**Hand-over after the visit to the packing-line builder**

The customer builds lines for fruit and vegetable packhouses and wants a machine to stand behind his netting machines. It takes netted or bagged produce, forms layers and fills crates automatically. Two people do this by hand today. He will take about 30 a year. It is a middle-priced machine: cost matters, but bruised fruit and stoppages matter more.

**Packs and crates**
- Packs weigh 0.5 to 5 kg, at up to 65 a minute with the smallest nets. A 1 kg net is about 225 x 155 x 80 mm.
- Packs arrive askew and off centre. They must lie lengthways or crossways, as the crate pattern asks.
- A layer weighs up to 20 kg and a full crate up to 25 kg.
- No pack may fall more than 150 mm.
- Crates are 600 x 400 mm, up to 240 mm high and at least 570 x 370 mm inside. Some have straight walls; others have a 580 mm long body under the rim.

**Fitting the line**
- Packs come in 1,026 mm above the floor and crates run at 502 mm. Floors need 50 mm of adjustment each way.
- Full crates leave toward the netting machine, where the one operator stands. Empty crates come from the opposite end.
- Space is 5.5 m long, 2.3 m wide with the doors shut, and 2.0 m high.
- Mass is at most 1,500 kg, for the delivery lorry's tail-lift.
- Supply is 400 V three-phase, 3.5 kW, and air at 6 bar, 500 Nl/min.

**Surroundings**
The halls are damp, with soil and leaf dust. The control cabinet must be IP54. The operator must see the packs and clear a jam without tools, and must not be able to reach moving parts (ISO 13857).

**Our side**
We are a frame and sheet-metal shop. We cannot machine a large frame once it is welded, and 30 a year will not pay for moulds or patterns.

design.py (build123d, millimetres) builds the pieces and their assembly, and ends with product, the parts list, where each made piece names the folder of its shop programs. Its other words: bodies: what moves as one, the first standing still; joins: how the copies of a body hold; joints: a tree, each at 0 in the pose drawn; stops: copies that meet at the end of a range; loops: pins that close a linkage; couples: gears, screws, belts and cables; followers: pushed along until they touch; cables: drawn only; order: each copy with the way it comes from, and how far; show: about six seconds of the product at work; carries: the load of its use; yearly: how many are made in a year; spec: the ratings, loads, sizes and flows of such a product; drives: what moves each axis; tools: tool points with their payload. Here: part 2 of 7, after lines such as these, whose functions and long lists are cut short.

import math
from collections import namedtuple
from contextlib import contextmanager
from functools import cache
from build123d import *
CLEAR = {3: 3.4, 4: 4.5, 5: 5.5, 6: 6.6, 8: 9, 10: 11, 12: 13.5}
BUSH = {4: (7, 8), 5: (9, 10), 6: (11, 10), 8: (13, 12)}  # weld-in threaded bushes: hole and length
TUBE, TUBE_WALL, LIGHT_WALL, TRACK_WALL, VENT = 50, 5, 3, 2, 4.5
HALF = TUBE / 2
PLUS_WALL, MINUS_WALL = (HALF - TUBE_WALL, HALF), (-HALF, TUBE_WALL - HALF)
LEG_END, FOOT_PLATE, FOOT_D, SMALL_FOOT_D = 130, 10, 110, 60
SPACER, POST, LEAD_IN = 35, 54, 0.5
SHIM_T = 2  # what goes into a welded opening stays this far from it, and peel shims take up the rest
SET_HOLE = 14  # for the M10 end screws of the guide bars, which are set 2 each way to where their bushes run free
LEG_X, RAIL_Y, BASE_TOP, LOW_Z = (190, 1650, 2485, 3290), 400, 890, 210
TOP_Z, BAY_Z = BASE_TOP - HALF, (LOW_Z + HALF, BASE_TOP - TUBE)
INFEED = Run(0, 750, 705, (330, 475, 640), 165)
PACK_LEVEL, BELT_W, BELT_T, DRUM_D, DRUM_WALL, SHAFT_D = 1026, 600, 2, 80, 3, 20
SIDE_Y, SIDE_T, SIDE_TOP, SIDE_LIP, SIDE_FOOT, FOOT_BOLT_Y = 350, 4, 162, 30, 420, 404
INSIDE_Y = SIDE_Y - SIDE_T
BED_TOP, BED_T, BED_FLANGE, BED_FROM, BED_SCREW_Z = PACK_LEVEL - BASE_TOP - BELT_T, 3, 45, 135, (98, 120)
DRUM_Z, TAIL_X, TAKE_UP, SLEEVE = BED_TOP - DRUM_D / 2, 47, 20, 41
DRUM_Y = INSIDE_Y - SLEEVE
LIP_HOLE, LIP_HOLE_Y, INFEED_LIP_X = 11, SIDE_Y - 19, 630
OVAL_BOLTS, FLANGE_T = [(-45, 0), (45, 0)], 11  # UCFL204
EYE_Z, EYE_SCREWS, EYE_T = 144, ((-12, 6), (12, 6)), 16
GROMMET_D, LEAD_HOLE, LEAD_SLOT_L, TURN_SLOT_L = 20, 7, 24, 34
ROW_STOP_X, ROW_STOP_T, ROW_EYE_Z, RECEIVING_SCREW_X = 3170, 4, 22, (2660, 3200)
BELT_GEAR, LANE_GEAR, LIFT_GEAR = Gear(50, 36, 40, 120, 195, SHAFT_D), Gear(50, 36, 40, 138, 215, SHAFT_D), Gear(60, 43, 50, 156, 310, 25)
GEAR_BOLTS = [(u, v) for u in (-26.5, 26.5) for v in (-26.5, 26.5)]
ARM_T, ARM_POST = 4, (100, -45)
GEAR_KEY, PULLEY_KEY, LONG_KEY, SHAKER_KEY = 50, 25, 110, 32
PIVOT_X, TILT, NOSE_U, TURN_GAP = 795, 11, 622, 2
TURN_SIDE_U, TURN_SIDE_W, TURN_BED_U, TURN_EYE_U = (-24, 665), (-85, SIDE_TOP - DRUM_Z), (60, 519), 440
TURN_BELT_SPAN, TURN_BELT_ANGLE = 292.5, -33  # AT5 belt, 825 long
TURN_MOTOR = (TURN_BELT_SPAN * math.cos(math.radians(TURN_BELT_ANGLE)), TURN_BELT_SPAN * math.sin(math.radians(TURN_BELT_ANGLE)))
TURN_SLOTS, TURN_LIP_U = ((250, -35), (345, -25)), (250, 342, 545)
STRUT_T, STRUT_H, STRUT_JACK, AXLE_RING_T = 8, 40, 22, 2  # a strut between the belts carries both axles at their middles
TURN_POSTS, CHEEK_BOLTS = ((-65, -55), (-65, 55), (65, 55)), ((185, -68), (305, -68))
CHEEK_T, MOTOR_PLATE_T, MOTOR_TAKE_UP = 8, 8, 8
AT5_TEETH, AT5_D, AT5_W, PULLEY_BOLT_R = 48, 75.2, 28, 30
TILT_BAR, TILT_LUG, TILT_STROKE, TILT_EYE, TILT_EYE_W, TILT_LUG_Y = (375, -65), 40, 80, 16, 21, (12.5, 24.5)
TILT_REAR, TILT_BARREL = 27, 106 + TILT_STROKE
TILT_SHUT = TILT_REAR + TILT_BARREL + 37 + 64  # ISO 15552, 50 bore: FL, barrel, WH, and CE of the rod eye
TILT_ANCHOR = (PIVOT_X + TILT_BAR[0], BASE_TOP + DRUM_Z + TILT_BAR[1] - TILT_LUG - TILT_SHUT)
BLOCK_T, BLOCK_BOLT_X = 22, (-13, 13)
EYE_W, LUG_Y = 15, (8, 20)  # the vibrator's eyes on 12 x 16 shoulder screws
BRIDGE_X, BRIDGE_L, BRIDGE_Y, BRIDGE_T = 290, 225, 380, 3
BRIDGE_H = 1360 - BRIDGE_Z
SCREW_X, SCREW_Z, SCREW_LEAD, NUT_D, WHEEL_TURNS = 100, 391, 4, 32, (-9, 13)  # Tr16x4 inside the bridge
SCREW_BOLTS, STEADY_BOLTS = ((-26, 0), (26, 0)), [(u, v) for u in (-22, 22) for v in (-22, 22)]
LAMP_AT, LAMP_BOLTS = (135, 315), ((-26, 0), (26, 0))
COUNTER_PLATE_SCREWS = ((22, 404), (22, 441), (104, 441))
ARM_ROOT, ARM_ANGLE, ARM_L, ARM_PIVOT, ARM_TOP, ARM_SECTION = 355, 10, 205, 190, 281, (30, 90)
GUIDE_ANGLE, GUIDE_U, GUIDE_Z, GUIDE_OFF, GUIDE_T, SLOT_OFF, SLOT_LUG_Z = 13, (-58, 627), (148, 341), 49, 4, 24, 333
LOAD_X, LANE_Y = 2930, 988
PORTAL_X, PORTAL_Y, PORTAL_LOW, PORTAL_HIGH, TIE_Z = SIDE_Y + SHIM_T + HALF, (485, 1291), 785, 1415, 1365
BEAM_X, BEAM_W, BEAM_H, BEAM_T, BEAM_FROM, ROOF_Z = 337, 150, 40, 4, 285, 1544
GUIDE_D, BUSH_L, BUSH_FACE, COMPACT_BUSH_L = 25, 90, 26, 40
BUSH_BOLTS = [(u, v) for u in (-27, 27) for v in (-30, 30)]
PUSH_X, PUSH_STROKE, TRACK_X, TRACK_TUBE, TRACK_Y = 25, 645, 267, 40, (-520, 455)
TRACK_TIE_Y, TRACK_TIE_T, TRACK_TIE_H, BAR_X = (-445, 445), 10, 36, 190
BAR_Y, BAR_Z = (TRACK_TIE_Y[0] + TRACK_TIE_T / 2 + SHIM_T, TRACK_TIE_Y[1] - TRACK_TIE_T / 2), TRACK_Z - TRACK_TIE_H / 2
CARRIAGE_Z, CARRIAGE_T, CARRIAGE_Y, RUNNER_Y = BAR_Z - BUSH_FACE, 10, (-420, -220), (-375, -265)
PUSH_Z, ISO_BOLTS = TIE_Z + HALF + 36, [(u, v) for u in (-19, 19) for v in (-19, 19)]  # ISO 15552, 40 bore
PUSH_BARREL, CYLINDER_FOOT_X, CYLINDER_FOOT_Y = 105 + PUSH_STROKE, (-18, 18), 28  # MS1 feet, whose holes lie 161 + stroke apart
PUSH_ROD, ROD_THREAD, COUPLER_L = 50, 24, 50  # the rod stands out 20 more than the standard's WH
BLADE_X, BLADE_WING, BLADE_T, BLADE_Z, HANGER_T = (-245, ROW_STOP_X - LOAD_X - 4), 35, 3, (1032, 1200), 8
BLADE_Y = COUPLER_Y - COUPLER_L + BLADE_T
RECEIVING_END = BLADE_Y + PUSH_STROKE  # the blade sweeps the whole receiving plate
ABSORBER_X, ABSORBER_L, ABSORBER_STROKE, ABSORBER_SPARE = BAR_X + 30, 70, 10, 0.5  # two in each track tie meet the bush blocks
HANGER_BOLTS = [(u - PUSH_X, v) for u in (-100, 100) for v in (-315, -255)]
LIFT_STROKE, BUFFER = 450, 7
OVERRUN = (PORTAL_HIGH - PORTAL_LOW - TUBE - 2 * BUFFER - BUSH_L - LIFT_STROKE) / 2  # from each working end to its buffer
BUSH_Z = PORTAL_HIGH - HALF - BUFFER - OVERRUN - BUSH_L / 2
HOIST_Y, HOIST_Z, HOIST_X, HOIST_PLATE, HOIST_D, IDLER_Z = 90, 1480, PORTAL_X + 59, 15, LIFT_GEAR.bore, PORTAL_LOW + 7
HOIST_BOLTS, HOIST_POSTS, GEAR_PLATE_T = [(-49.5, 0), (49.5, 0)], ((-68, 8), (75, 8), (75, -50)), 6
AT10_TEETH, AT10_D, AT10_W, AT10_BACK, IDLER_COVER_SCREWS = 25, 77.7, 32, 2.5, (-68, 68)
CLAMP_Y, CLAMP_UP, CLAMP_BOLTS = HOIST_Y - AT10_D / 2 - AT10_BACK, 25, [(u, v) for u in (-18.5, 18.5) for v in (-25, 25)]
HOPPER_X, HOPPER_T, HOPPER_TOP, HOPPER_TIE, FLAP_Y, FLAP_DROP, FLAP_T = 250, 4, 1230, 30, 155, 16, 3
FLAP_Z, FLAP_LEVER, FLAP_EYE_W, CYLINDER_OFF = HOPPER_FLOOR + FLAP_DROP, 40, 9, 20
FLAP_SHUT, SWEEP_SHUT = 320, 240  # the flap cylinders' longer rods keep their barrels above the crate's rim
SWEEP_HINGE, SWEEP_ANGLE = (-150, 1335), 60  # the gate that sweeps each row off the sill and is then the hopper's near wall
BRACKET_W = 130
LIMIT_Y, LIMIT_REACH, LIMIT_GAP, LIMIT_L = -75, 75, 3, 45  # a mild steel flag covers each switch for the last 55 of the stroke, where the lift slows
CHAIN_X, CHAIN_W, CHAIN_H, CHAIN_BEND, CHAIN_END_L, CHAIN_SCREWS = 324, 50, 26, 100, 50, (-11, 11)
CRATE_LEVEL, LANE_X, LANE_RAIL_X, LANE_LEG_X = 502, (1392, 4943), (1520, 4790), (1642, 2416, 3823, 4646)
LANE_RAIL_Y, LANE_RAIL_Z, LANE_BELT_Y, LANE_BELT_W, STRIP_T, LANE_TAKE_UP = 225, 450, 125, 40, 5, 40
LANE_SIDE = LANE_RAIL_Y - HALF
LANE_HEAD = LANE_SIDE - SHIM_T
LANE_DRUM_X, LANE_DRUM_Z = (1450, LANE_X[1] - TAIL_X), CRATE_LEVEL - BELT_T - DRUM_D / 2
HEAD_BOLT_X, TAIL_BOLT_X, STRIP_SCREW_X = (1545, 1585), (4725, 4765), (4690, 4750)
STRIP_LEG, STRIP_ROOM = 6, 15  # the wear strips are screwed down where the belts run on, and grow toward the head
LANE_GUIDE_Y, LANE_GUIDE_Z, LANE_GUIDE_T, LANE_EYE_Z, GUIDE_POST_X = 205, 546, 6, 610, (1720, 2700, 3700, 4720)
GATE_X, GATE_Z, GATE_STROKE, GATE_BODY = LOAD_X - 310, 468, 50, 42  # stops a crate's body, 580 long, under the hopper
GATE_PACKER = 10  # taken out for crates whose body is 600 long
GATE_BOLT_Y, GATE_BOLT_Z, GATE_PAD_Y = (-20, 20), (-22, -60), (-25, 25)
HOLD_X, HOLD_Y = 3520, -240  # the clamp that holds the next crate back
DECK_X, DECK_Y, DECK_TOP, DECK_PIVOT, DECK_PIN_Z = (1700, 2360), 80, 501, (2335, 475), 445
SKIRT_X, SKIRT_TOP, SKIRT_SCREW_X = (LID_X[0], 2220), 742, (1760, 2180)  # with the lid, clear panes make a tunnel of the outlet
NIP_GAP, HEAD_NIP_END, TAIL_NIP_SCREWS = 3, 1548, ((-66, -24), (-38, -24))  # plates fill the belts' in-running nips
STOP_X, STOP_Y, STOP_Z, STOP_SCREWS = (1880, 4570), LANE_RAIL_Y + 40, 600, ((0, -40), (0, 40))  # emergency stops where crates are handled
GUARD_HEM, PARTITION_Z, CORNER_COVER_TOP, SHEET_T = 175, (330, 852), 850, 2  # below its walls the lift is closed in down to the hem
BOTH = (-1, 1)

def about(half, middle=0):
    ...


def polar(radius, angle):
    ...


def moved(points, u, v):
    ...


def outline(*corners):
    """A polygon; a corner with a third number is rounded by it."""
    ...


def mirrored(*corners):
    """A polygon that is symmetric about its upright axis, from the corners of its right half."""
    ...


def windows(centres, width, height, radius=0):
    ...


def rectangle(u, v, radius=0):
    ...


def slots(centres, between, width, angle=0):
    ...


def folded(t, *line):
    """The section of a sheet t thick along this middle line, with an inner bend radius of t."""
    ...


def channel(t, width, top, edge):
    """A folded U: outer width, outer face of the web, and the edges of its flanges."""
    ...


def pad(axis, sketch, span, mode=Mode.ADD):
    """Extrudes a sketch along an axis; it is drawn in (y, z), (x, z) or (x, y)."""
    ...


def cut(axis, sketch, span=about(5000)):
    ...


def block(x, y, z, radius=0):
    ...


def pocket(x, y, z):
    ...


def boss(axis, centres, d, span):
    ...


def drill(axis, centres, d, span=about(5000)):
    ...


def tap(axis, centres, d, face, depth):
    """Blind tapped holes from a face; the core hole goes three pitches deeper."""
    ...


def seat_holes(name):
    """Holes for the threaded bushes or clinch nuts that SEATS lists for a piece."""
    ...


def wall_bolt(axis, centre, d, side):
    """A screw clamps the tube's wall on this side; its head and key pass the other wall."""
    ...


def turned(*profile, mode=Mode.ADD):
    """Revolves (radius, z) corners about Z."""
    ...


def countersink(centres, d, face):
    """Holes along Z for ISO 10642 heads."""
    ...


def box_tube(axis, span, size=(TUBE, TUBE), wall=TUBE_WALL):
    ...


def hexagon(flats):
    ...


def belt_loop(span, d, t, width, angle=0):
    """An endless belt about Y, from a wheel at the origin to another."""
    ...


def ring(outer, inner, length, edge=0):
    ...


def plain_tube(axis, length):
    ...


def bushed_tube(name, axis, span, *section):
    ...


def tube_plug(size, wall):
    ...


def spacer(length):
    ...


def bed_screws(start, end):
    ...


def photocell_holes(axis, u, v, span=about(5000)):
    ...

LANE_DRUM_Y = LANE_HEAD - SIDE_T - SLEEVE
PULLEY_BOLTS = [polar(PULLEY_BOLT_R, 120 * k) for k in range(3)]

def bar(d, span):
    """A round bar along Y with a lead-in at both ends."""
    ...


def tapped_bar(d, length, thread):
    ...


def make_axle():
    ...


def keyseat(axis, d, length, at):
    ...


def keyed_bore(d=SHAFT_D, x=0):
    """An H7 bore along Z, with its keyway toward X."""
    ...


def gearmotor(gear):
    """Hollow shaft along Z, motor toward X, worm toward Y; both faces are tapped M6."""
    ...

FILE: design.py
def hollow_shaft(gear):
    with BuildPart() as part:
        boss("z", [(0, 0)], gear.bore + 15, about(gear.face + 3))
        boss("z", [(0, 0)], 70, about(10))
        keyed_bore(gear.bore)
    return part.part


def make_belt_gearmotor():
    return gearmotor(BELT_GEAR)


def make_belt_gear_output():
    return hollow_shaft(BELT_GEAR)


def make_infeed_gearmotor():
    return make_belt_gearmotor()


def make_infeed_gear_output():
    return make_belt_gear_output()


def make_lane_gearmotor():
    return gearmotor(LANE_GEAR)


def make_lane_gear_output():
    return hollow_shaft(LANE_GEAR)


def make_lift_gearmotor():
    return gearmotor(LIFT_GEAR)


def make_lift_gear_output():
    return hollow_shaft(LIFT_GEAR)


def make_torque_arm():
    u, v = ARM_POST
    with BuildPart() as part:
        pad("z", outline((-42, v - 15, 15), (u + 15, v - 15, 10), (u + 15, v + 15, 10), (42, v + 15, 10), (42, 42, 15), (-42, 42, 15)), about(ARM_T / 2))
        drill("z", [(0, 0)], 44)
        drill("z", GEAR_BOLTS, CLEAR[6])
        drill("z", [ARM_POST], CLEAR[8])
    return part.part


def make_photocell():
    with BuildPart() as part:
        block(about(19), (-34, 12), (0, EYE_T), 3)
        drill("z", EYE_SCREWS, CLEAR[4])
        drill("z", [(0, 0)], 7, (0, 1))
    return part.part


def make_receiving_plate():
    with BuildPart() as part:
        block((RECEIVING_SCREW_X[0] - LOAD_X - 20, RECEIVING_SCREW_X[1] - LOAD_X + 20), (BELT_W / 2 + 3, RECEIVING_END), (0, BELT_T), 3)
        drill("z", [(x - LOAD_X, SIDE_Y + 18) for x in RECEIVING_SCREW_X], CLEAR[5])
    return part.part


def make_row_stop():
    """A photocell looks upstream through it and reports the row's first pack."""
    middle = ROW_STOP_T / 2
    with BuildPart() as part:
        pad("y", folded(ROW_STOP_T, (middle, 100), (middle, middle), (45, middle)), (-SIDE_Y, SIDE_Y + SIDE_LIP + 5))
        drill("z", [(RECEIVING_SCREW_X[1] - ROW_STOP_X, y) for y in (18 - SIDE_Y, SIDE_Y + 18)], CLEAR[5])
        drill("x", [(0, ROW_EYE_Z)], 7)
        drill("x", [(u, ROW_EYE_Z - v) for u, v in EYE_SCREWS], 4)
    return part.part


def make_row_stop_spacer():
    return ring(16, CLEAR[5], SIDE_TOP - BED_TOP - BELT_T, 0.5)


# ---------------------------------------------------------------- turning unit


def turning_side(side):
    rear, (low, top) = TURN_SIDE_U[0], TURN_SIDE_W
    web, lip = side * (SIDE_Y - SIDE_T / 2), top - SIDE_T / 2
    with BuildPart() as part:
        pad("x", folded(SIDE_T, (web, low), (web, lip), (side * (SIDE_Y - SIDE_LIP), lip)), TURN_SIDE_U)
        cut("y", outline((rear, -30), (rear, low), (55, low)))
        drill("y", [(0, 0)], 10.5)
        cut("y", slots([(NOSE_U, 0)], TAKE_UP, CLEAR[10]))
        drill("y", moved(bed_screws(*TURN_BED_U), 0, -DRUM_Z), CLEAR[6])
        drill("y", CHEEK_BOLTS, CLEAR[8])
        drill("y", [TILT_BAR], CLEAR[10])
        cut("y", slots(TURN_SLOTS, TURN_SLOT_L, LEAD_HOLE, 90))
        drill("z", [(u, side * LIP_HOLE_Y) for u in TURN_LIP_U], LIP_HOLE)
        if side < 0:
            photocell_holes("y", TURN_EYE_U, EYE_Z - DRUM_Z)
    return part.part


def make_near_turning_side():
    return turning_side(-1)


def make_far_turning_side():
    return turning_side(1)


def make_nose_axle():
    """The set screw through its middle jacks it off the strut; a key reaches that between the belts."""
    with BuildPart() as part:
        add(make_axle())
        drill("x", [(0, 0)], 6)
    return part.part


def make_axle_strut():
    with BuildPart() as part:
        pad("y", rectangle((-STRUT_H / 2, NOSE_U + 15), about(STRUT_H / 2), 4), about(STRUT_T / 2))
        drill("y", [(0, 0)], SHAFT_D + 0.3)
        cut("y", rectangle((NOSE_U - STRUT_JACK, NOSE_U + 30), about(SHAFT_D / 2 + 0.15), 2))
    return part.part


def make_nose_plate():
    """Covers the take-up slot under the axle's screw."""
    with BuildPart() as part:
        block(about(32), about(42), (0, 4), 24)
        drill("z", [(0, 0)], CLEAR[10])
    return part.part


def make_motor_cheek():
    u, w = TURN_MOTOR
    with BuildPart() as part:
        pad("y", rectangle(about(85, u), (w - 75, CHEEK_BOLTS[0][1] + 16), 12), about(CHEEK_T / 2))
        drill("y", CHEEK_BOLTS, 8)
        cut("y", slots(moved(TURN_POSTS, u, w), MOTOR_TAKE_UP, CLEAR[8], TURN_BELT_ANGLE))  # to tension the toothed belt
    return part.part


def make_motor_plate():
    with BuildPart() as part:
        pad("y", outline((-80, -70, 12), (-45, -70, 12), (42, -42, 12), (42, 35, 10), (80, 35, 10), (80, 70, 12), (-80, 70, 12)), about(MOTOR_PLATE_T / 2))
        drill("y", [(0, 0)], 44)
        drill("y", GEAR_BOLTS, CLEAR[6])
        drill("y", TURN_POSTS, 8)
    return part.part


def toothed_wheel(teeth, d, depth, width):
    """A flanged timing pulley from z = 0."""
    step = 360 / teeth
    pad("z", outline(*[polar(r, step * (k + f)) for k in range(teeth) for r, f in ((d / 2, -0.14), (d / 2, 0.14), (d / 2 - depth, 0.26), (d / 2 - depth, 0.74))]), (2, width - 2))
    boss("z", [(0, 0)], d + 6, (0, 2))
    boss("z", [(0, 0)], d + 6, (width - 2, width))


def make_drum_pulley():
    with BuildPart() as part:
        toothed_wheel(AT5_TEETH, AT5_D, 1.2, AT5_W)
        drill("z", [(0, 0)], 41)
        drill("z", PULLEY_BOLTS, CLEAR[5])
    return part.part


TURN_GEAR_Y = INSIDE_Y - CHEEK_T - POST - MOTOR_PLATE_T - BELT_GEAR.face
PULLEY_HUB = DRUM_Y - TURN_GEAR_Y - BELT_GEAR.face - 3


def make_motor_pulley():
    with BuildPart() as part:
        toothed_wheel(AT5_TEETH, AT5_D, 1.2, AT5_W)
        boss("z", [(0, 0)], 36, (-PULLEY_HUB, 0))
        keyed_bore()
        drill("x", [(0, -7)], 6, (-20, 0))
    return part.part


PULLEY_SHAFT = (-BELT_GEAR.face - 3, DRUM_Y + AT5_W - TURN_GEAR_Y)


def make_pulley_shaft():
    (start, end), r = PULLEY_SHAFT, SHAFT_D / 2 - 0.01
    with BuildPart() as part:
        turned((0, start - 5), (13.5, start - 5), (14, start - 4.5), (14, start), (r, start), (r, end - 1), (r - 1, end), (0, end))
        keyseat("x", SHAFT_D, LONG_KEY, sum(PULLEY_SHAFT) / 2)
    return part.part


def make_turning_drive_belt():
    return belt_loop(TURN_BELT_SPAN, AT5_D, 1.5, 20, TURN_BELT_ANGLE)


def make_tilt_bar():
    return tapped_bar(25, 2 * INSIDE_Y, 10)


def make_tilt_lug():
    with BuildPart() as part:
        pad("y", outline((-20, 19, 17), (-15, -TILT_LUG - 15, 12), (15, -TILT_LUG - 15, 12), (20, 19, 17)), TILT_LUG_Y)
        drill("y", [(0, 0)], 25.2)
        drill("y", [(0, -TILT_LUG)], 12)
    return part.part


def make_tilt_anchor():
    with BuildPart() as part:
        pad("y", mirrored((19, BAY_Z[0] - TILT_ANCHOR[1]), (16, 16, 12)), TILT_LUG_Y)
        drill("y", [(0, 0)], 12)
    return part.part


def make_pivot_block():
    low = TOP_Z - BASE_TOP - DRUM_Z
    with BuildPart() as part:
        pad("z", mirrored((25, low - 18, 3), (25, 28, 3), (13, 40, 3)), (0, BLOCK_T))
        drill("z", [(0, 0)], 16)
        drill("z", [(x, low) for x in BLOCK_BOLT_X], CLEAR[8])
    return part.part


def flanged_bush(bore, outer, length, flange, flange_t):
    with BuildPart() as part:
        boss("z", [(0, 0)], outer, (-length, 0))
        boss("z", [(0, 0)], flange, (0, flange_t))
        drill("z", [(0, 0)], bore)
    return part.part


def make_pivot_bush():
    return flanged_bush(12.05, 16, BLOCK_T, 22, 1.5)


def shoulder_screw(d, length, thread, thread_l, head, head_h):
    """The shoulder stands on z = 0 and the thread points down."""
    with BuildPart() as part:
        turned((0, -thread_l), (thread / 2, -thread_l), (thread / 2, 0), (d / 2, 0), (d / 2, length), (head / 2, length), (head / 2, length + head_h, 0.8), (0, length + head_h))
        cut("z", hexagon(d / 2), (length + 0.4 * head_h, length + head_h))
    return part.part


def make_pivot_screw():
    return shoulder_screw(11.98, 25, 10, 16, 18, 9)


def make_eye_screw():
    return shoulder_screw(11.98, 16, 10, 16, 18, 9)


def make_tilt_screw():
    return shoulder_screw(TILT_EYE - 0.02, 2 * TILT_LUG_Y[0], 12, 18, 24, 11)


def make_tilt_washer():
    return ring(22, TILT_EYE + 0.1, 1.5)


def make_flat_shoulder_screw():
    return shoulder_screw(9.98, 6, 8, 10, 18, 4)


# ---------------------------------------------------------------- air cylinders, along Z from the rear

PISTON, END_CAP = 20, 42


def cylinder_bore(bore, rod, start, stroke):
    drill("z", [(0, 0)], bore, (start, start + stroke + PISTON))
    drill("z", [(0, 0)], rod + 0.1, (start, 5000))


def piston_rod(bore, rod, start, end):
    boss("z", [(0, 0)], bore - 0.1, (start, start + PISTON))
    boss("z", [(0, 0)], rod, (start, end))


def eye(z, pin, width):
    boss("y", [(0, z)], 2.5 * pin, about(width / 2))
    drill("y", [(0, z)], pin + 0.05)


def profile_barrel(bore, rod, nose, start, length, stroke):
    """ISO 15552, with a push-in fitting on each end cap."""
    half = bore / 2 + 7
    block(about(half - 3), about(half - 3), (start, start + length), 9)
    for z in (start, start + length - 32):
        block(about(half), about(half), (z, z + 32), 4)
        boss("x", [(0, z + 16)], 14, (half, half + 15))
    boss("z", [(0, 0)], nose, (start + length, start + length + 18))
    cylinder_bore(bore, rod, start + END_CAP, stroke)


def make_tilt_cylinder():
    with BuildPart() as part:
        profile_barrel(50, 20, 40, TILT_REAR, TILT_BARREL, TILT_STROKE)
        block(about(14), about(TILT_EYE_W / 2), (10, TILT_REAR))
        eye(0, TILT_EYE, TILT_EYE_W)
    return part.part


def make_tilt_cylinder_rod():
    with BuildPart() as part:
        piston_rod(50, 20, TILT_REAR + END_CAP, TILT_SHUT - 40)
        block(about(11), about(TILT_EYE_W / 2), (TILT_SHUT - 64, TILT_SHUT - 10))
        eye(TILT_SHUT, TILT_EYE, TILT_EYE_W)
    return part.part


def make_pusher_cylinder():
    with BuildPart() as part:
        profile_barrel(40, 16, 35, 0, PUSH_BARREL, PUSH_STROKE)
        drill("z", ISO_BOLTS, 6, (0, 16))
        drill("z", ISO_BOLTS, 6, (PUSH_BARREL - 16, PUSH_BARREL))
    return part.part


def make_pusher_cylinder_rod():
    shoulder = PUSH_BARREL + PUSH_ROD
    with BuildPart() as part:
        piston_rod(40, 16, END_CAP, shoulder)
        boss("z", [(0, 0)], 12, (shoulder, shoulder + ROD_THREAD))
    return part.part


def make_rod_coupler():
    """Lets the carriage stand 1 off the rod's line and 4 degrees askew."""
    with BuildPart() as part:
        pad("z", hexagon(19), (0, 22))
        boss("z", [(0, 0)], 30, (22, COUPLER_L))
        boss("z", [(0, 0)], 12, (COUPLER_L, COUPLER_L + ROD_THREAD))
        drill("z", [(0, 0)], 12, (0, ROD_THREAD))
    return part.part


def make_cylinder_foot():
    """ISO 15552 MS1 foot; the cylinder's end face lies at y = 0."""
    with BuildPart() as part:
        pad("x", folded(4, (2, 27), (2, -34), (40, -34)), about(27))
        drill("y", [(0, 0)], 35.5, (0, 4))
        drill("y", ISO_BOLTS, CLEAR[6], (0, 4))
        drill("z", [(x, CYLINDER_FOOT_Y) for x in CYLINDER_FOOT_X], 10)
    return part.part


def make_flap_cylinder():
    with BuildPart() as part:
        turned((0, 16), (18, 16, 2), (18, 40), (17, 40), (17, 140), (18, 140), (18, 164, 2), (13, 164), (13, 184), (0, 184))
        block(about(10), about(FLAP_EYE_W / 2), (4, 16))
        boss("x", [(0, 28), (0, 152)], 12, (0, 30))
        cylinder_bore(32, 12, 40, 2 * FLAP_LEVER)
        eye(0, 10, FLAP_EYE_W)
    return part.part


def round_cylinder_rod(shut):
    with BuildPart() as part:
        piston_rod(32, 12, 40, shut - 20)
        block(about(6), about(FLAP_EYE_W / 2), (shut - 22, shut - 8))
        eye(shut, 10, FLAP_EYE_W)
    return part.part


def make_flap_cylinder_rod():
    return round_cylinder_rod(FLAP_SHUT)


def make_sweep_cylinder():
    return make_flap_cylinder()


def make_sweep_cylinder_rod():
    return round_cylinder_rod(SWEEP_SHUT)


def make_gate_cylinder():
    """A compact guided cylinder; z = 0 is the top of its body."""
    with BuildPart() as part:
        block(about(GATE_BODY / 2), about(47), (-88, 0), 3)
        cylinder_bore(25, 12, -80, GATE_STROKE)
        drill("z", [(0, -35), (0, 35)], 16.1)
        drill("x", [(y, z) for y in GATE_BOLT_Y for z in GATE_BOLT_Z], CLEAR[6])
    return part.part


def make_gate_cylinder_slide():
    with BuildPart() as part:
        block(about(19), about(46), (2, 12), 3)
        piston_rod(25, 12, -80, 2)
        boss("z", [(0, -35), (0, 35)], 16, (-95, 2))
        drill("z", [(0, y) for y in GATE_PAD_Y], 6, (2, 12))
    return part.part


# ---------------------------------------------------------------- bridge and guides


def make_bridge():
    leg, top = BRIDGE_Y - BRIDGE_T / 2, BRIDGE_H - BRIDGE_T / 2
    half = [(SIDE_FOOT, BRIDGE_T / 2), (leg, BRIDGE_T / 2), (leg, top)]
    with BuildPart() as part:
        pad("x", folded(BRIDGE_T, *half, *[(-y, z) for y, z in reversed(half)]), (0, BRIDGE_L))
        cut("y", rectangle((40, BRIDGE_L - 40), (55, 178), 12))
        drill("y", [(SCREW_X, SCREW_Z)], NUT_D + 2.2)
        drill("z", [(x - BRIDGE_X, s * FOOT_BOLT_Y) for x in INFEED.bolts[:2] for s in BOTH], CLEAR[8])
        drill("z", [(SCREW_X, 0)], 18)
        drill("z", [(LAMP_AT[0], s * LAMP_AT[1]) for s in BOTH], LEAD_HOLE)
        drill("y", COUNTER_PLATE_SCREWS, 4, (-BRIDGE_Y, 0))
        drill("z", moved(STEADY_BOLTS, SCREW_X, 0), CLEAR[4])
        seat_holes("Bridge")
    return part.part


def make_bridge_cheek():
    edge, top = BRIDGE_Y - BRIDGE_T, BRIDGE_H - BRIDGE_T
    with BuildPart() as part:
        pad("x", mirrored((edge, top, BRIDGE_T), (edge, 180), (335, 180), (335, 275, 10), (275, 425, 10)), (0, BRIDGE_T))
    return part.part


def make_bridge_visor():
    with BuildPart() as part:
        pad("y", folded(2, (0, -1), (-34, -1), (-34, -58)), about(103))
    return part.part


def guide_arm(name, side):
    """Lies along X from its tip; the root is mitred to the bridge's cheek."""
    slope = side * math.tan(math.radians(ARM_ANGLE)) * 20
    with BuildPart() as part:
        box_tube("x", (-ARM_L, 10), ARM_SECTION, LIGHT_WALL)
        cut("z", outline((slope, 20), (-slope, -20), (20, -20), (20, 20)))
        seat_holes(name)
    return part.part


def make_near_guide_arm():
    return guide_arm("Near guide arm", -1)


def make_far_guide_arm():
    return guide_arm("Far guide arm", 1)


def make_arm_plug():
    return tube_plug(ARM_SECTION, LIGHT_WALL)


def make_guide():
    with BuildPart() as part:
        pad("y", rectangle(GUIDE_U, GUIDE_Z, 6), about(GUIDE_T / 2))
    return part.part


def make_guide_pivot_lug():
    with BuildPart() as part:
        pad("z", mirrored((32, GUIDE_T - GUIDE_OFF), (11, 14, 9)), about(2.5))
        drill("z", [(0, 0)], 10.1)
    return part.part


def make_guide_slot_lug():
    with BuildPart() as part:
        pad("z", mirrored((40, GUIDE_T - GUIDE_OFF + SLOT_OFF), (32, 15, 10)), about(2.5))
        cut("z", slots([(0, 0)], 32, 10.3))
    return part.part


GUIDE_PIVOT = (-polar(ARM_PIVOT, ARM_ANGLE)[0], ARM_ROOT - polar(ARM_PIVOT, ARM_ANGLE)[1])
SLOT_U = (SCREW_X - GUIDE_PIVOT[0] + polar(SLOT_OFF, GUIDE_ANGLE)[1]) / math.cos(math.radians(GUIDE_ANGLE))
NUT_Y = GUIDE_PIVOT[1] - polar(SLOT_U, GUIDE_ANGLE)[1] - polar(SLOT_OFF, GUIDE_ANGLE)[0]
SCREW_END = BRIDGE_Y - 8


def make_lead_screw():
    with BuildPart() as part:
        boss("y", [(0, 0)], 16, about(SCREW_END - 0.1))
        boss("y", [(0, 0)], 11.95, (-BRIDGE_Y - 60, BRIDGE_Y + 6))
        for s in BOTH:
            for way, turns in zip(BOTH, WHEEL_TURNS):  # stop collars
                face = NUT_Y + turns * SCREW_LEAD + way * 15
                boss("y", [(0, 0)], 26, (s * face, s * (face + way * 10)))
    return part.part


def make_right_hand_nut():
    with BuildPart() as part:
        boss("y", [(0, 0)], NUT_D, about(15))
        drill("y", [(0, 0)], 16.2)
    return part.part


def make_left_hand_nut():
    return make_right_hand_nut()


def make_nut_carrier():
    """Its top slides under the bridge and keeps the nut from turning."""
    low = SLOT_LUG_Z + 3 - SCREW_Z
    with BuildPart() as part:
        pad("y", mirrored((26, BRIDGE_H - BRIDGE_T - SCREW_Z - 0.3, 2), (26, -22, 4), (10, low, 2)), about(15))
        drill("y", [(0, 0)], NUT_D + 0.05)
        drill("x", [(0, 0)], 6, (0, 30))
        tap("z", [(0, 0)], 8, low, 12)
    return part.part


def make_screw_steady():
    """A fork that hooks round the middle of the lead screw."""
    top = BRIDGE_H - BRIDGE_T - SCREW_Z
    with BuildPart() as part:
        pad("y", mirrored((30, top), (30, top - 18, 3), (18, top - 30, 8), (18, -20, 3)), about(30))
        cut("y", slots([(-12, 0)], 24, 16.4))
        tap("z", STEADY_BOLTS, 4, top, -10)
    return part.part


def make_screw_bearing():
    spigot = NUT_D / 2 + 1
    with BuildPart() as part:
        turned((6, -8), (spigot - 0.5, -8), (spigot, -7.5), (spigot, 0), (32, 0), (32, 5.5), (31.5, 6), (6, 6))
        drill("z", SCREW_BOLTS, CLEAR[5])
        drill("z", [(0, 22)], 6.5)  # takes the counter's peg
    return part.part


def make_turn_counter():
    with BuildPart() as part:
        block(about(16), (-16, 42), (0, 30), 5)
        boss("z", [(0, 22)], 6.54, (-5, 0))
        drill("z", [(0, 0)], 14)
    return part.part


def make_counter_plate():
    with BuildPart() as part:
        pad("y", outline((12, 395, 3), (32, 395, 3), (32, 432, 3), (113, 432, 3), (113, 450, 3), (12, 450, 3)), (-2, 0))
        drill("y", COUNTER_PLATE_SCREWS, CLEAR[4])
    return part.part


def make_handwheel():
    with BuildPart() as part:
        boss("z", [(0, 0)], 28, (0, 26))
        with Locations((0, 0, 28)):
            Torus(48, 7)
        for k in range(3):
            pad("z", slots([polar(25, 120 * k + 30)], 40, 12, 120 * k + 30), (20, 27))
        boss("z", [(0, -35)], 10, (27, 62))  # grip
        drill("z", [(0, 0)], 12, (0, 22))
        drill("y", [(0, 10)], 6, (0, 20))
    return part.part


def make_lamp_stem():
    with BuildPart() as part:
        turned((6, 0), (36, 0), (36, 5), (16, 5), (12.5, 20), (12.5, 95), (30, 95), (35, 102), (35, 137), (0, 137), (0, 120), (6, 120))
        drill("z", LAMP_BOLTS, CLEAR[4], (0, 5))
    return part.part


def make_green_lamp():
    with BuildPart() as part:
        turned((0, 0), (34, 0), (34, 50), (35, 50), (35, 55), (0, 55))
    return part.part


def make_red_lamp():
    return make_green_lamp()


def make_white_lamp():
    return make_green_lamp()


def make_buzzer():
    with BuildPart() as part:
        turned((0, 0), (35, 0), (35, 20), (33, 22), (33, 52, 5), (0, 52))
    return part.part


# ---------------------------------------------------------------- gantry and pusher


def gantry_leg(name, tie_z):
    with BuildPart() as part:
        box_tube("z", (LEG_END, ROOF_Z - BEAM_T))
        wall_bolt("y", (0, tie_z), 8, -1)
        seat_holes(name)
    return part.part


def make_front_gantry_leg():
    return gantry_leg("Front gantry leg", TOP_Z)


def make_rear_gantry_leg():
    return gantry_leg("Rear gantry leg", TOP_Z)


def make_far_gantry_leg():
    return gantry_leg("Far gantry leg", LANE_RAIL_Z)


def portal_tube(guide_side):
    with BuildPart() as part:
        box_tube("y", (PORTAL_Y[0] + HALF - LANE_Y, PORTAL_Y[1] - HALF - LANE_Y))
        drill("z", [(0, 0)], SET_HOLE, (0, guide_side * HALF))
        drill("z", [(0, 0)], 24, (0, -guide_side * HALF))  # passes the screw and its washer
    return part.part


def make_high_portal_tube():
    return portal_tube(-1)


def make_low_portal_tube():
    with BuildPart() as part:
        add(portal_tube(1))
        drill("x", [(HOIST_Y, IDLER_Z - PORTAL_LOW)], 20)
        drill("x", [(HOIST_Y + y, 0) for y in IDLER_COVER_SCREWS], 5)
    return part.part


def make_idler_sleeve():
    """Welded through the tube, so that the idler's nut clamps solid steel."""
    return ring(19.8, 12.5, TUBE, LEAD_IN)


def make_gantry_tie():
    return plain_tube("x", 2 * (PORTAL_X - HALF))


def make_cylinder_tie():
    return bushed_tube("Cylinder tie", "x", about(PORTAL_X - HALF))


def make_roof_beam():
    with BuildPart() as part:
        pad("y", channel(BEAM_T, BEAM_W, 0, -BEAM_H), (BEAM_FROM, PORTAL_Y[1] + HALF))
        seat_holes("Roof beam")
    return part.part


def make_hoist_plate():
    with BuildPart() as part:
        pad("x", rectangle((-80, 87), (PORTAL_HIGH - HOIST_Z + 3, 22), 6), about(HOIST_PLATE / 2))
        drill("x", [(0, 0)], HOIST_D + 4)
        drill("x", HOIST_BOLTS, 10)
        drill("x", HOIST_POSTS, 8)
    return part.part


def make_gearbox_plate():
    """Stands on three posts and carries the lift's gearmotor, so that the hoist shaft bears none of its weight."""
    with BuildPart() as part:
        pad("x", outline((-78, -3, 8), (-40, -42, 10), (40, -42, 10), (60, -61, 10), (86, -61, 10), (86, 20, 10), (40, 42, 10), (-40, 42, 10), (-78, 20, 8)), (0, GEAR_PLATE_T))
        drill("x", [(0, 0)], 48)
        drill("x", GEAR_BOLTS, CLEAR[6])
        drill("x", HOIST_POSTS, CLEAR[8])
    return part.part


def make_limit_tab():
    with BuildPart() as part:
        block((-15, LIMIT_REACH), about(15), about(2))
        drill("z", [(0, 0)], 12)
    return part.part


def make_limit_switch():
    with BuildPart() as part:
        boss("z", [(0, 0)], 12, (0, LIMIT_L))
    return part.part


def make_track_tube():
    return bushed_tube("Track tube", "y", TRACK_Y, (TRACK_TUBE, TRACK_TUBE), LIGHT_WALL)


def make_track_tie():
    """Welded under both track tubes; the pusher's bars are screwed between two of these."""
    with BuildPart() as part:
        pad("y", rectangle(about(TRACK_X + TRACK_TUBE / 2), about(TRACK_TIE_H / 2), 2), about(TRACK_TIE_T / 2))
        drill("y", [(s * BAR_X, 0) for s in BOTH], SET_HOLE)
        drill("y", [(s * ABSORBER_X, 0) for s in BOTH], 12)  # M12 x 1
    return part.part


ABSORBER_PISTON = (-15, -10)


def make_shock_absorber():
    """Threaded M12 x 1 all along; its nose is z = 0."""
    back, front = ABSORBER_PISTON
    with BuildPart() as part:
        boss("z", [(0, 0)], 12, (-ABSORBER_L, 0))
        drill("z", [(0, 0)], 8.1, (back - ABSORBER_STROKE, front))
        drill("z", [(0, 0)], 5.1, (front, 0))
    return part.part


def make_shock_absorber_plunger():
    with BuildPart() as part:
        boss("z", [(0, 0)], 8, ABSORBER_PISTON)
        boss("z", [(0, 0)], 5, (ABSORBER_PISTON[0], ABSORBER_STROKE))
    return part.part


def make_pusher_guide():
    return tapped_bar(GUIDE_D, BAR_Y[1] - BAR_Y[0], 10)


CARRIAGE_BOLTS = [(s * BAR_X + u, y + v) for s in BOTH for y in RUNNER_Y for u, v in BUSH_BOLTS]


def make_pusher_carriage():
    with BuildPart() as part:
        block(about(BAR_X + 38), CARRIAGE_Y, (-CARRIAGE_T, 0), 10)
        cut("z", windows([(0, -370)], 240, 50, 15))
        drill("z", [*CARRIAGE_BOLTS, *HANGER_BOLTS], 6)
    return part.part


def make_hanger_plate():
    with BuildPart() as part:
        block(about(115, -PUSH_X), (HANGER_BOLTS[0][1] - 15, BLADE_Y + 5), (-HANGER_T, 0), 5)
        drill("z", HANGER_BOLTS, CLEAR[6])
        cut("z", rectangle(about(22), (BLADE_Y - 35, BLADE_Y + 15), 6))  # room for the coupler and its nut
    return part.part


def make_blade_hanger():
    with BuildPart() as part:
        pad("z", channel(BLADE_T, 150, -BLADE_T, -48), (BLADE_Z[0] + 40, CARRIAGE_Z - CARRIAGE_T - HANGER_T))
        drill("y", [(PUSH_X, PUSH_Z)], 12.5)
    return part.part


def make_pusher_blade():
    """The wing at its upstream end leads in a pack that comes wide."""
    start, end = BLADE_X
    with BuildPart() as part:
        pad("z", folded(BLADE_T, (start - BLADE_WING, -BLADE_WING), (start, -BLADE_T / 2), (end, -BLADE_T / 2)), BLADE_Z)
    return part.part


# ---------------------------------------------------------------- hopper and lift

LEVER_PIN = (FLAP_Y - FLAP_LEVER, FLAP_Z + FLAP_LEVER)
WALL_Y, END_TOP = FLAP_Y + FLAP_DROP - 2, BUSH_Z + BUSH_L / 2
FLAP_ANCHOR, FLAP_SEAT = (LEVER_PIN[0], LEVER_PIN[1] + FLAP_SHUT), HOPPER_X - HOPPER_T + BUSH[8][1]
SWEEP_LEVER, SWEEP_SEAT = (FLAP_LEVER, -FLAP_LEVER / math.tan(math.radians(SWEEP_ANGLE / 2))), HOPPER_X - BUSH[8][1]
SWEEP_PIN = (SWEEP_HINGE[0] + SWEEP_LEVER[0], SWEEP_HINGE[1] + SWEEP_LEVER[1])
SWEEP_ANCHOR = (SWEEP_PIN[0] + SWEEP_SHUT, SWEEP_PIN[1])


def hopper_end(name, anchors):
    corner, (y, z) = FLAP_DROP - 2, FLAP_ANCHOR
    with BuildPart() as part:
        pad("x", outline((-WALL_Y, FLAP_Z - corner, corner), (WALL_Y, FLAP_Z - corner, corner), (WALL_Y, END_TOP, 10), (y + 18, z + 16, 12), (y - 18, z + 16, 12),
                         (y - 40, END_TOP, 10), (-WALL_Y, END_TOP, 10)), (-HOPPER_T, 0))
        seat_holes(name)
        drill("x", anchors, 10.2)
    return part.part


def make_front_hopper_end():
    return hopper_end("Front hopper end", [FLAP_ANCHOR])


def make_rear_hopper_end():
    return hopper_end("Rear hopper end", [FLAP_ANCHOR, SWEEP_ANCHOR])


def make_hopper_wall():
    with BuildPart() as part:
        pad("y", rectangle(about(HOPPER_X - HOPPER_T), (FLAP_Z + 2, HOPPER_TOP)), (-2, 0))
    return part.part


def make_hopper_tie():
    with BuildPart() as part:
        box_tube("x", about(HOPPER_X - HOPPER_T), (HOPPER_TIE, HOPPER_TIE), 2)
        drill("z", [(0, 0)], VENT, (-HOPPER_TIE / 2, 0))
    return part.part


def make_sweep_gate():
    """Lies along X about its hinge line; its ears take the hinges, and the one at +X is its lever."""
    ear, wall, (u, v) = SWEEP_SEAT - 1 - FLAP_T / 2, FLAP_T / 2 - WALL_Y - SWEEP_HINGE[0], SWEEP_LEVER
    with BuildPart() as part:
        pad("z", folded(FLAP_T, (-ear, u + 14), (-ear, wall), (ear, wall), (ear, u + 14)), (FLAP_Z + 2 - SWEEP_HINGE[1], 15))
        for s in BOTH:
            pocket((s * (ear - 6), s * HOPPER_X), about(WALL_Y), (-SWEEP_HINGE[1], v - 14))
        cut("x", outline((14, 15), (u + 14, 15), (u + 14, v + 10)))
        drill("x", [(0, 0)], 12)
        drill("x", [SWEEP_LEVER], 10.2, (0, 5000))
    return part.part


def make_hopper_bracket():
    with BuildPart() as part:
        pad("z", channel(4, BRACKET_W, 0, HOPPER_X + BUSH_FACE - PORTAL_X), about(BUSH_L / 2))
        seat_holes("Hopper bracket")
    return part.part


def make_flap():
    """Lies along X about its hinge line, floor toward -Y; the ear at +X is its lever."""
    ear, floor = FLAP_SEAT + 1 + FLAP_T / 2, -FLAP_DROP - FLAP_T / 2
    lever = FLAP_LEVER + 13
    with BuildPart() as part:
        pad("y", folded(FLAP_T, (-ear, lever), (-ear, floor), (ear, floor), (ear, lever)), (2 - FLAP_Y, 13))
        cut("x", outline((2 - FLAP_Y, 12), (-lever - 20, lever), (2 - FLAP_Y, lever)))
        cut("x", outline((13, 13), (13, lever), (-FLAP_LEVER + 13, lever)))
        cut("x", rectangle((-FLAP_Y, 14), (13, lever)), (-5000, 0))
        drill("x", [(0, 0)], 12)
        drill("x", [(-FLAP_LEVER, FLAP_LEVER)], 10.2, (0, 5000))
    return part.part


def make_flap_bush():
    return flanged_bush(10.05, 12, 4.5, 18, 0.9)


def cylinder_pin(plate, collar):
    """Welded into a plate; a DIN 6799 8 clip keeps the eye on."""
    neck = collar + FLAP_EYE_W + 0.4
    with BuildPart() as part:
        turned((0, -plate), (5, -plate), (5, 0), (8, 0), (8, collar), (4.99, collar), (4.99, neck), (4, neck), (4, neck + 1.05),
               (4.99, neck + 1.05), (4.99, neck + 3), (4.49, neck + 3.5), (0, neck + 3.5))
    return part.part


EYE_SEAT = CYLINDER_OFF - FLAP_EYE_W / 2 - 0.2


def make_anchor_pin():
    return cylinder_pin(HOPPER_T, EYE_SEAT)


def make_lever_pin():
    return cylinder_pin(FLAP_T, HOPPER_X + EYE_SEAT - FLAP_SEAT - 1 - FLAP_T)


def make_retaining_clip():
    with BuildPart() as part:
        boss("z", [(0, 0)], 16, (0, 1))
        drill("z", [(0, 0)], 8)
        cut("z", rectangle((0, 9), about(3.3)))
    return part.part


def make_lift_guide():
    return tapped_bar(GUIDE_D, PORTAL_HIGH - PORTAL_LOW - TUBE - SHIM_T, 10)

def make_lift_buffer():
    """Its bore is 3 % under the guide, so that it grips."""
    return ring(44, GUIDE_D - 0.75, BUFFER)


def make_bush_block():
    with BuildPart() as part:
        block(about(BUSH_FACE), about(38), about(BUSH_L / 2), 3)
        drill("z", [(0, 0)], GUIDE_D + 0.05)
        drill("x", BUSH_BOLTS, CLEAR[6])
    return part.part


def make_tandem_bush_block():
    """A KH2540 ball bush at each end; the pair takes the moment of the belt's pull and keeps the hopper upright."""
    with BuildPart() as part:
        add(make_bush_block())
        drill("z", [(0, 0)], GUIDE_D + 10, about(BUSH_L / 2 - COMPACT_BUSH_L))
    return part.part


BELT_OUT = HOIST_X - PORTAL_X - BUSH_FACE


def belt_bracket(name, side, start):
    """On the outer face of a bush block; its flange backs the lift belt."""
    with BuildPart() as part:
        pad("z", folded(4, (side * 2, start), (side * 2, CLAMP_Y - 2), (side * (BELT_OUT + 30), CLAMP_Y - 2)), (-BUSH_L / 2, CLAMP_UP + 52))
        cut("x", rectangle((start - 10, 10), (BUSH_L / 2, 2 * BUSH_L), 6))
        drill("x", BUSH_BOLTS, CLEAR[6])
        seat_holes(name)
    return part.part


def make_front_belt_bracket():
    """Its web runs on as the flag for both limit switches."""
    return belt_bracket("Front belt bracket", -1, LIMIT_Y - 20)


def make_rear_belt_bracket():
    return belt_bracket("Rear belt bracket", 1, -38)


def make_belt_clamp():
    """Two toothed plates take the belt's ends; a draw screw pulls the lower one along its slots."""
    with BuildPart() as part:
        for s in BOTH:
            block(about(25), (0, 12), (s * 4, s * 48))
        boss("z", [(0, 7.5)], 5, about(4))
        pocket(about(13), (0, AT10_BACK), about(48))
        drill("y", CLAMP_BOLTS, CLEAR[6])
        cut("y", slots([(u, v) for u, v in CLAMP_BOLTS if v < 0], 8, CLEAR[6], 90))
    return part.part


HOIST_FACE = PORTAL_X + HALF + HOIST_PLATE
LIFT_GEAR_X = HOIST_FACE + POST + GEAR_PLATE_T + LIFT_GEAR.face
LIFT_KEY_X = LIFT_GEAR_X - 8


def make_hoist_shaft():
    with BuildPart() as part:
        add(bar(HOIST_D, (-HOIST_X - AT10_W / 2, LIFT_KEY_X + GEAR_KEY / 2 + 8)))
        keyseat("z", HOIST_D, GEAR_KEY, LIFT_KEY_X)
        for s in BOTH:
            keyseat("z", HOIST_D, PULLEY_KEY, s * HOIST_X)
    return part.part


def make_hoist_pulley():
    with BuildPart() as part:
        toothed_wheel(AT10_TEETH, AT10_D, 2.5, AT10_W)
        keyed_bore(HOIST_D)
        drill("x", [(0, AT10_W / 2)], 6, (-50, 0))
    return part.part


def make_idler_pulley():
    with BuildPart() as part:
        toothed_wheel(AT10_TEETH, AT10_D, 2.5, AT10_W)
        drill("z", [(0, 0)], 20.05)
    return part.part


IDLER_STAND = HOIST_X - AT10_W / 2 - PORTAL_X - HALF


def make_idler_stud():
    with BuildPart() as part:
        boss("z", [(0, 0)], 12, (-IDLER_STAND - TUBE - 14, -IDLER_STAND))
        pad("z", hexagon(27), (-IDLER_STAND, -0.2))
        boss("z", [(0, 0)], 20, (-0.2, AT10_W + 0.2))
        boss("z", [(0, 0)], 27, (AT10_W + 0.2, AT10_W + 3))
    return part.part


def make_idler_cover():
    half, top = AT10_D / 2 + 15, IDLER_STAND + AT10_W + 8
    hat = [(SHEET_T / 2, IDLER_COVER_SCREWS[1] + 12), (SHEET_T / 2, half), (top, half)]
    with BuildPart() as part:
        pad("z", folded(SHEET_T, *hat, *[(x, -y) for x, y in reversed(hat)]), (-33, 27))
        drill("x", [(y, 0) for y in IDLER_COVER_SCREWS], CLEAR[5])
    return part.part


def make_lift_belt():
    return belt_loop(HOIST_Z - IDLER_Z, AT10_D, AT10_BACK, 25, -90)  # an open length whose ends meet in the clamp


def make_chain_bracket():
    """Welded to the rear hopper bracket; carries the energy chain's moving end."""
    with BuildPart() as part:
        pad("y", rectangle(about(CHAIN_W / 2), (-65, CHAIN_END_L / 2), 3), (-4, 0))
        drill("y", [(x, 10) for x in CHAIN_SCREWS], 5)
    return part.part


def make_chain_trough():
    """Welded to the far gantry leg; backs the chain's fixed leg as far as it hangs."""
    edge = -CHAIN_W / 2 - 8
    with BuildPart() as part:
        pad("z", folded(4, (PORTAL_X - HALF - CHAIN_X, 2), (edge, 2), (edge, -CHAIN_H)), (-CHAIN_END_L / 2 - LIFT_STROKE / 2 - OVERRUN, CHAIN_END_L / 2 + 5))
        drill("y", [(x, 10) for x in CHAIN_SCREWS], 5)
    return part.part


def make_chain_end():
    with BuildPart() as part:
        block(about(CHAIN_W / 2), (0, CHAIN_H), about(CHAIN_END_L / 2))
        pocket(about(CHAIN_W / 2 - 4), (3, CHAIN_H), about(CHAIN_END_L))
        drill("y", [(x, 10) for x in CHAIN_SCREWS], CLEAR[5])
    return part.part


# ---------------------------------------------------------------- crate lane


def lane_rail(name, outer_wall):
    with BuildPart() as part:
        add(bushed_tube(name, "x", LANE_RAIL_X))
        drill("y", [(x, 0) for x in SKIRT_SCREW_X], 5, outer_wall)
    return part.part


def make_near_lane_rail():
    return lane_rail("Near lane rail", MINUS_WALL)


def make_far_lane_rail():
    return lane_rail("Far lane rail", PLUS_WALL)


def make_lane_spacer():
    return spacer(PORTAL_Y[1] - LANE_Y - LANE_RAIL_Y - TUBE)


def make_lane_leg():
    return plain_tube("z", LANE_RAIL_Z - HALF - LEG_END)


def make_lane_tie():
    return plain_tube("y", 2 * LANE_SIDE)


def make_gate_tie():
    return bushed_tube("Gate tie", "y", about(LANE_SIDE))


def make_gate_packer():
    with BuildPart() as part:
        pad("x", rectangle(about(45), about(18), 3), (-GATE_PACKER, 0))
        drill("x", [(y, 0) for y in GATE_BOLT_Y], CLEAR[6])
    return part.part


def make_lane_baffle():
    """Closes the room under the lane where it passes a wall of the guard."""
    top = LANE_RAIL_Z - HALF
    with BuildPart() as part:
        pad("x", rectangle(about(LANE_RAIL_Y + HALF), (GUARD_HEM, top)), about(1.5))
        cut("x", windows([(s * LANE_BELT_Y, top) for s in BOTH], LANE_BELT_W + 16, 30, 4))
    return part.part


def nip_edge(height):
    """How near a drum's axis a plate may come at this height above or below it."""
    return round(math.sqrt((DRUM_D / 2 + NIP_GAP) ** 2 - height ** 2))


TRACK_TOP = CRATE_LEVEL - BELT_T - STRIP_T


def make_head_nip_plate():
    """Lies on the belt tracks, just under the belts."""
    with BuildPart() as part:
        block((LANE_DRUM_X[0] + nip_edge(TRACK_TOP - LANE_DRUM_Z), HEAD_NIP_END), about(LANE_DRUM_Y + 15), (0, STRIP_T - 1), 2)
    return part.part


def make_tail_nip_plate():
    """Lies just over the returning belts, and is moved along slots with the take-up."""
    under = NIP_GAP - DRUM_D / 2
    with BuildPart() as part:
        pad("x", channel(SHEET_T, 2 * (LANE_HEAD - SIDE_T), under, -14), (-80, -nip_edge(under + SHEET_T)))
        seat_holes("Tail nip plate")
    return part.part


def make_stop_bracket():
    t = 5
    with BuildPart() as part:
        pad("x", folded(t, (LANE_SIDE + 8, LANE_RAIL_Z - HALF - t / 2), (STOP_Y - t / 2, LANE_RAIL_Z - HALF - t / 2), (STOP_Y - t / 2, STOP_Z + 52)), about(35))
        drill("y", moved(STOP_SCREWS, 0, STOP_Z), 4)
    return part.part


def make_stop_box():
    with BuildPart() as part:
        block(about(34), about(34), (0, 45), 5)
        block(about(10), about(47), (0, 4), 3)
        drill("z", [(0, 0)], 22, (29, 45))
        drill("z", STOP_SCREWS, CLEAR[4])
    return part.part


def make_clamp_bracket():
    t, rail, top = 5, -LANE_RAIL_Y - HALF, LANE_GUIDE_Z - GATE_BODY / 2
    with BuildPart() as part:
        pad("x", folded(t, (rail - t / 2, LANE_RAIL_Z - 15), (rail - t / 2, top - t / 2), (HOLD_Y - 80, top - t / 2)), about(45))
        seat_holes("Clamp bracket")
    return part.part


def make_belt_track():
    return bushed_tube("Belt track", "x", LANE_RAIL_X, (LANE_BELT_W, 20), TRACK_WALL)


def strip_section():
    """Its lips guide the belt and stay 0.5 below its top; its legs straddle the track."""
    belt, top = LANE_BELT_W / 2 + 0.5, STRIP_T + BELT_T - 0.5
    return mirrored((belt, 0), (belt, -STRIP_LEG), (belt + 4.5, -STRIP_LEG), (belt + 4.5, top), (belt, top), (belt, STRIP_T))


def make_wear_strip():
    with BuildPart() as part:
        pad("x", strip_section(), (HEAD_NIP_END + STRIP_ROOM, LANE_RAIL_X[1]))
        countersink([(x, 0) for x in STRIP_SCREW_X], 5, STRIP_T)
    return part.part


def make_far_head_plate():
    x, z = LANE_DRUM_X[0], LANE_DRUM_Z
    start, end = LANE_X[0] - x, HEAD_BOLT_X[1] + 20 - x
    with BuildPart() as part:
        pad("y", outline((start, 36, 5), (start, -118, 5), (20, -118, 10), (end, -35, 10), (end, 36, 5)), about(SIDE_T / 2))
        drill("y", [(0, 0)], SHAFT_D + 4)
        drill("y", OVAL_BOLTS, CLEAR[10])
        drill("y", [(b - x, LANE_RAIL_Z - z) for b in HEAD_BOLT_X], CLEAR[8])
    return part.part


def make_near_head_plate():
    with BuildPart() as part:
        add(make_far_head_plate())
        seat_holes("Near head plate")
    return part.part


def make_lane_tail_plate():
    x, z = LANE_DRUM_X[1], LANE_DRUM_Z
    with BuildPart() as part:
        pad("y", rectangle((TAIL_BOLT_X[0] - 20 - x, TAIL_X), about(36), 5), about(SIDE_T / 2))
        cut("y", slots([((LANE_TAKE_UP - TAKE_UP) / 2, 0)], LANE_TAKE_UP, CLEAR[10]))
        (start, low), (end, _) = TAIL_NIP_SCREWS
        cut("y", slots([((start + end + LANE_TAKE_UP - TAKE_UP) / 2, low)], end - start + LANE_TAKE_UP, CLEAR[6]))
        drill("y", [(b - x, LANE_RAIL_Z - z) for b in TAIL_BOLT_X], CLEAR[8])
    return part.part


def make_guide_post():
    with BuildPart() as part:
        pad("y", mirrored((22, LANE_RAIL_Z + HALF - LANE_GUIDE_Z), (22, LANE_EYE_Z + 14 - LANE_GUIDE_Z, 5)), about(LANE_GUIDE_T / 2))
        drill("y", [(0, 0)], CLEAR[6])
        photocell_holes("y", 0, LANE_EYE_Z - LANE_GUIDE_Z)
    return part.part


def make_crate_guide():
    """Flares outward where the empty crates come in; the clamp's pad passes its window."""
    middle = LANE_GUIDE_T / 2
    with BuildPart() as part:
        pad("z", folded(LANE_GUIDE_T, (LANE_RAIL_X[0] + 80, middle), (LANE_X[1] - 50, middle), (LANE_X[1] + 22, 28)), about(35))
        drill("y", [(x, 0) for x in GUIDE_POST_X], 6)
        cut("y", windows([(HOLD_X, 0)], 100, 44, 4))
    return part.part


def make_gate_pad():
    with BuildPart() as part:
        block(about(20), about(45), (0, 15), 4)
        drill("z", [(0, y) for y in GATE_PAD_Y], CLEAR[6])
        drill("z", [(0, y) for y in GATE_PAD_Y], 11, (8, 15))
    return part.part


def make_vibrating_deck():
    with BuildPart() as part:
        pad("x", channel(4, 2 * DECK_Y, DECK_TOP - DECK_PIVOT[1], -18), [x - DECK_PIVOT[0] for x in DECK_X])
        drill("y", [(0, 0)], 10.1)
    return part.part


def make_deck_lug():
    with BuildPart() as part:
        pad("y", mirrored((35, DECK_TOP - 4 - DECK_PIN_Z), (13, -16, 10)), LUG_Y)
        drill("y", [(0, 0)], 10)
    return part.part


def make_deck_pivot():
    tie = LANE_LEG_X[1] - HALF - DECK_PIVOT[0]
    with BuildPart() as part:
        pad("y", outline((-16, 16, 14), (-16, -16, 14), (tie, -42), (tie, -8), (16, 16, 10)), about(EYE_W / 2))
        drill("y", [(0, 0)], 14)
    return part.part


def make_eye_bush():
    return ring(14, 12.05, EYE_W)


SHAKER_BOLTS = [polar(50, 45 + 90 * k) for k in range(4)]  # IEC 80 B14 face, four M6 on a circle of 100
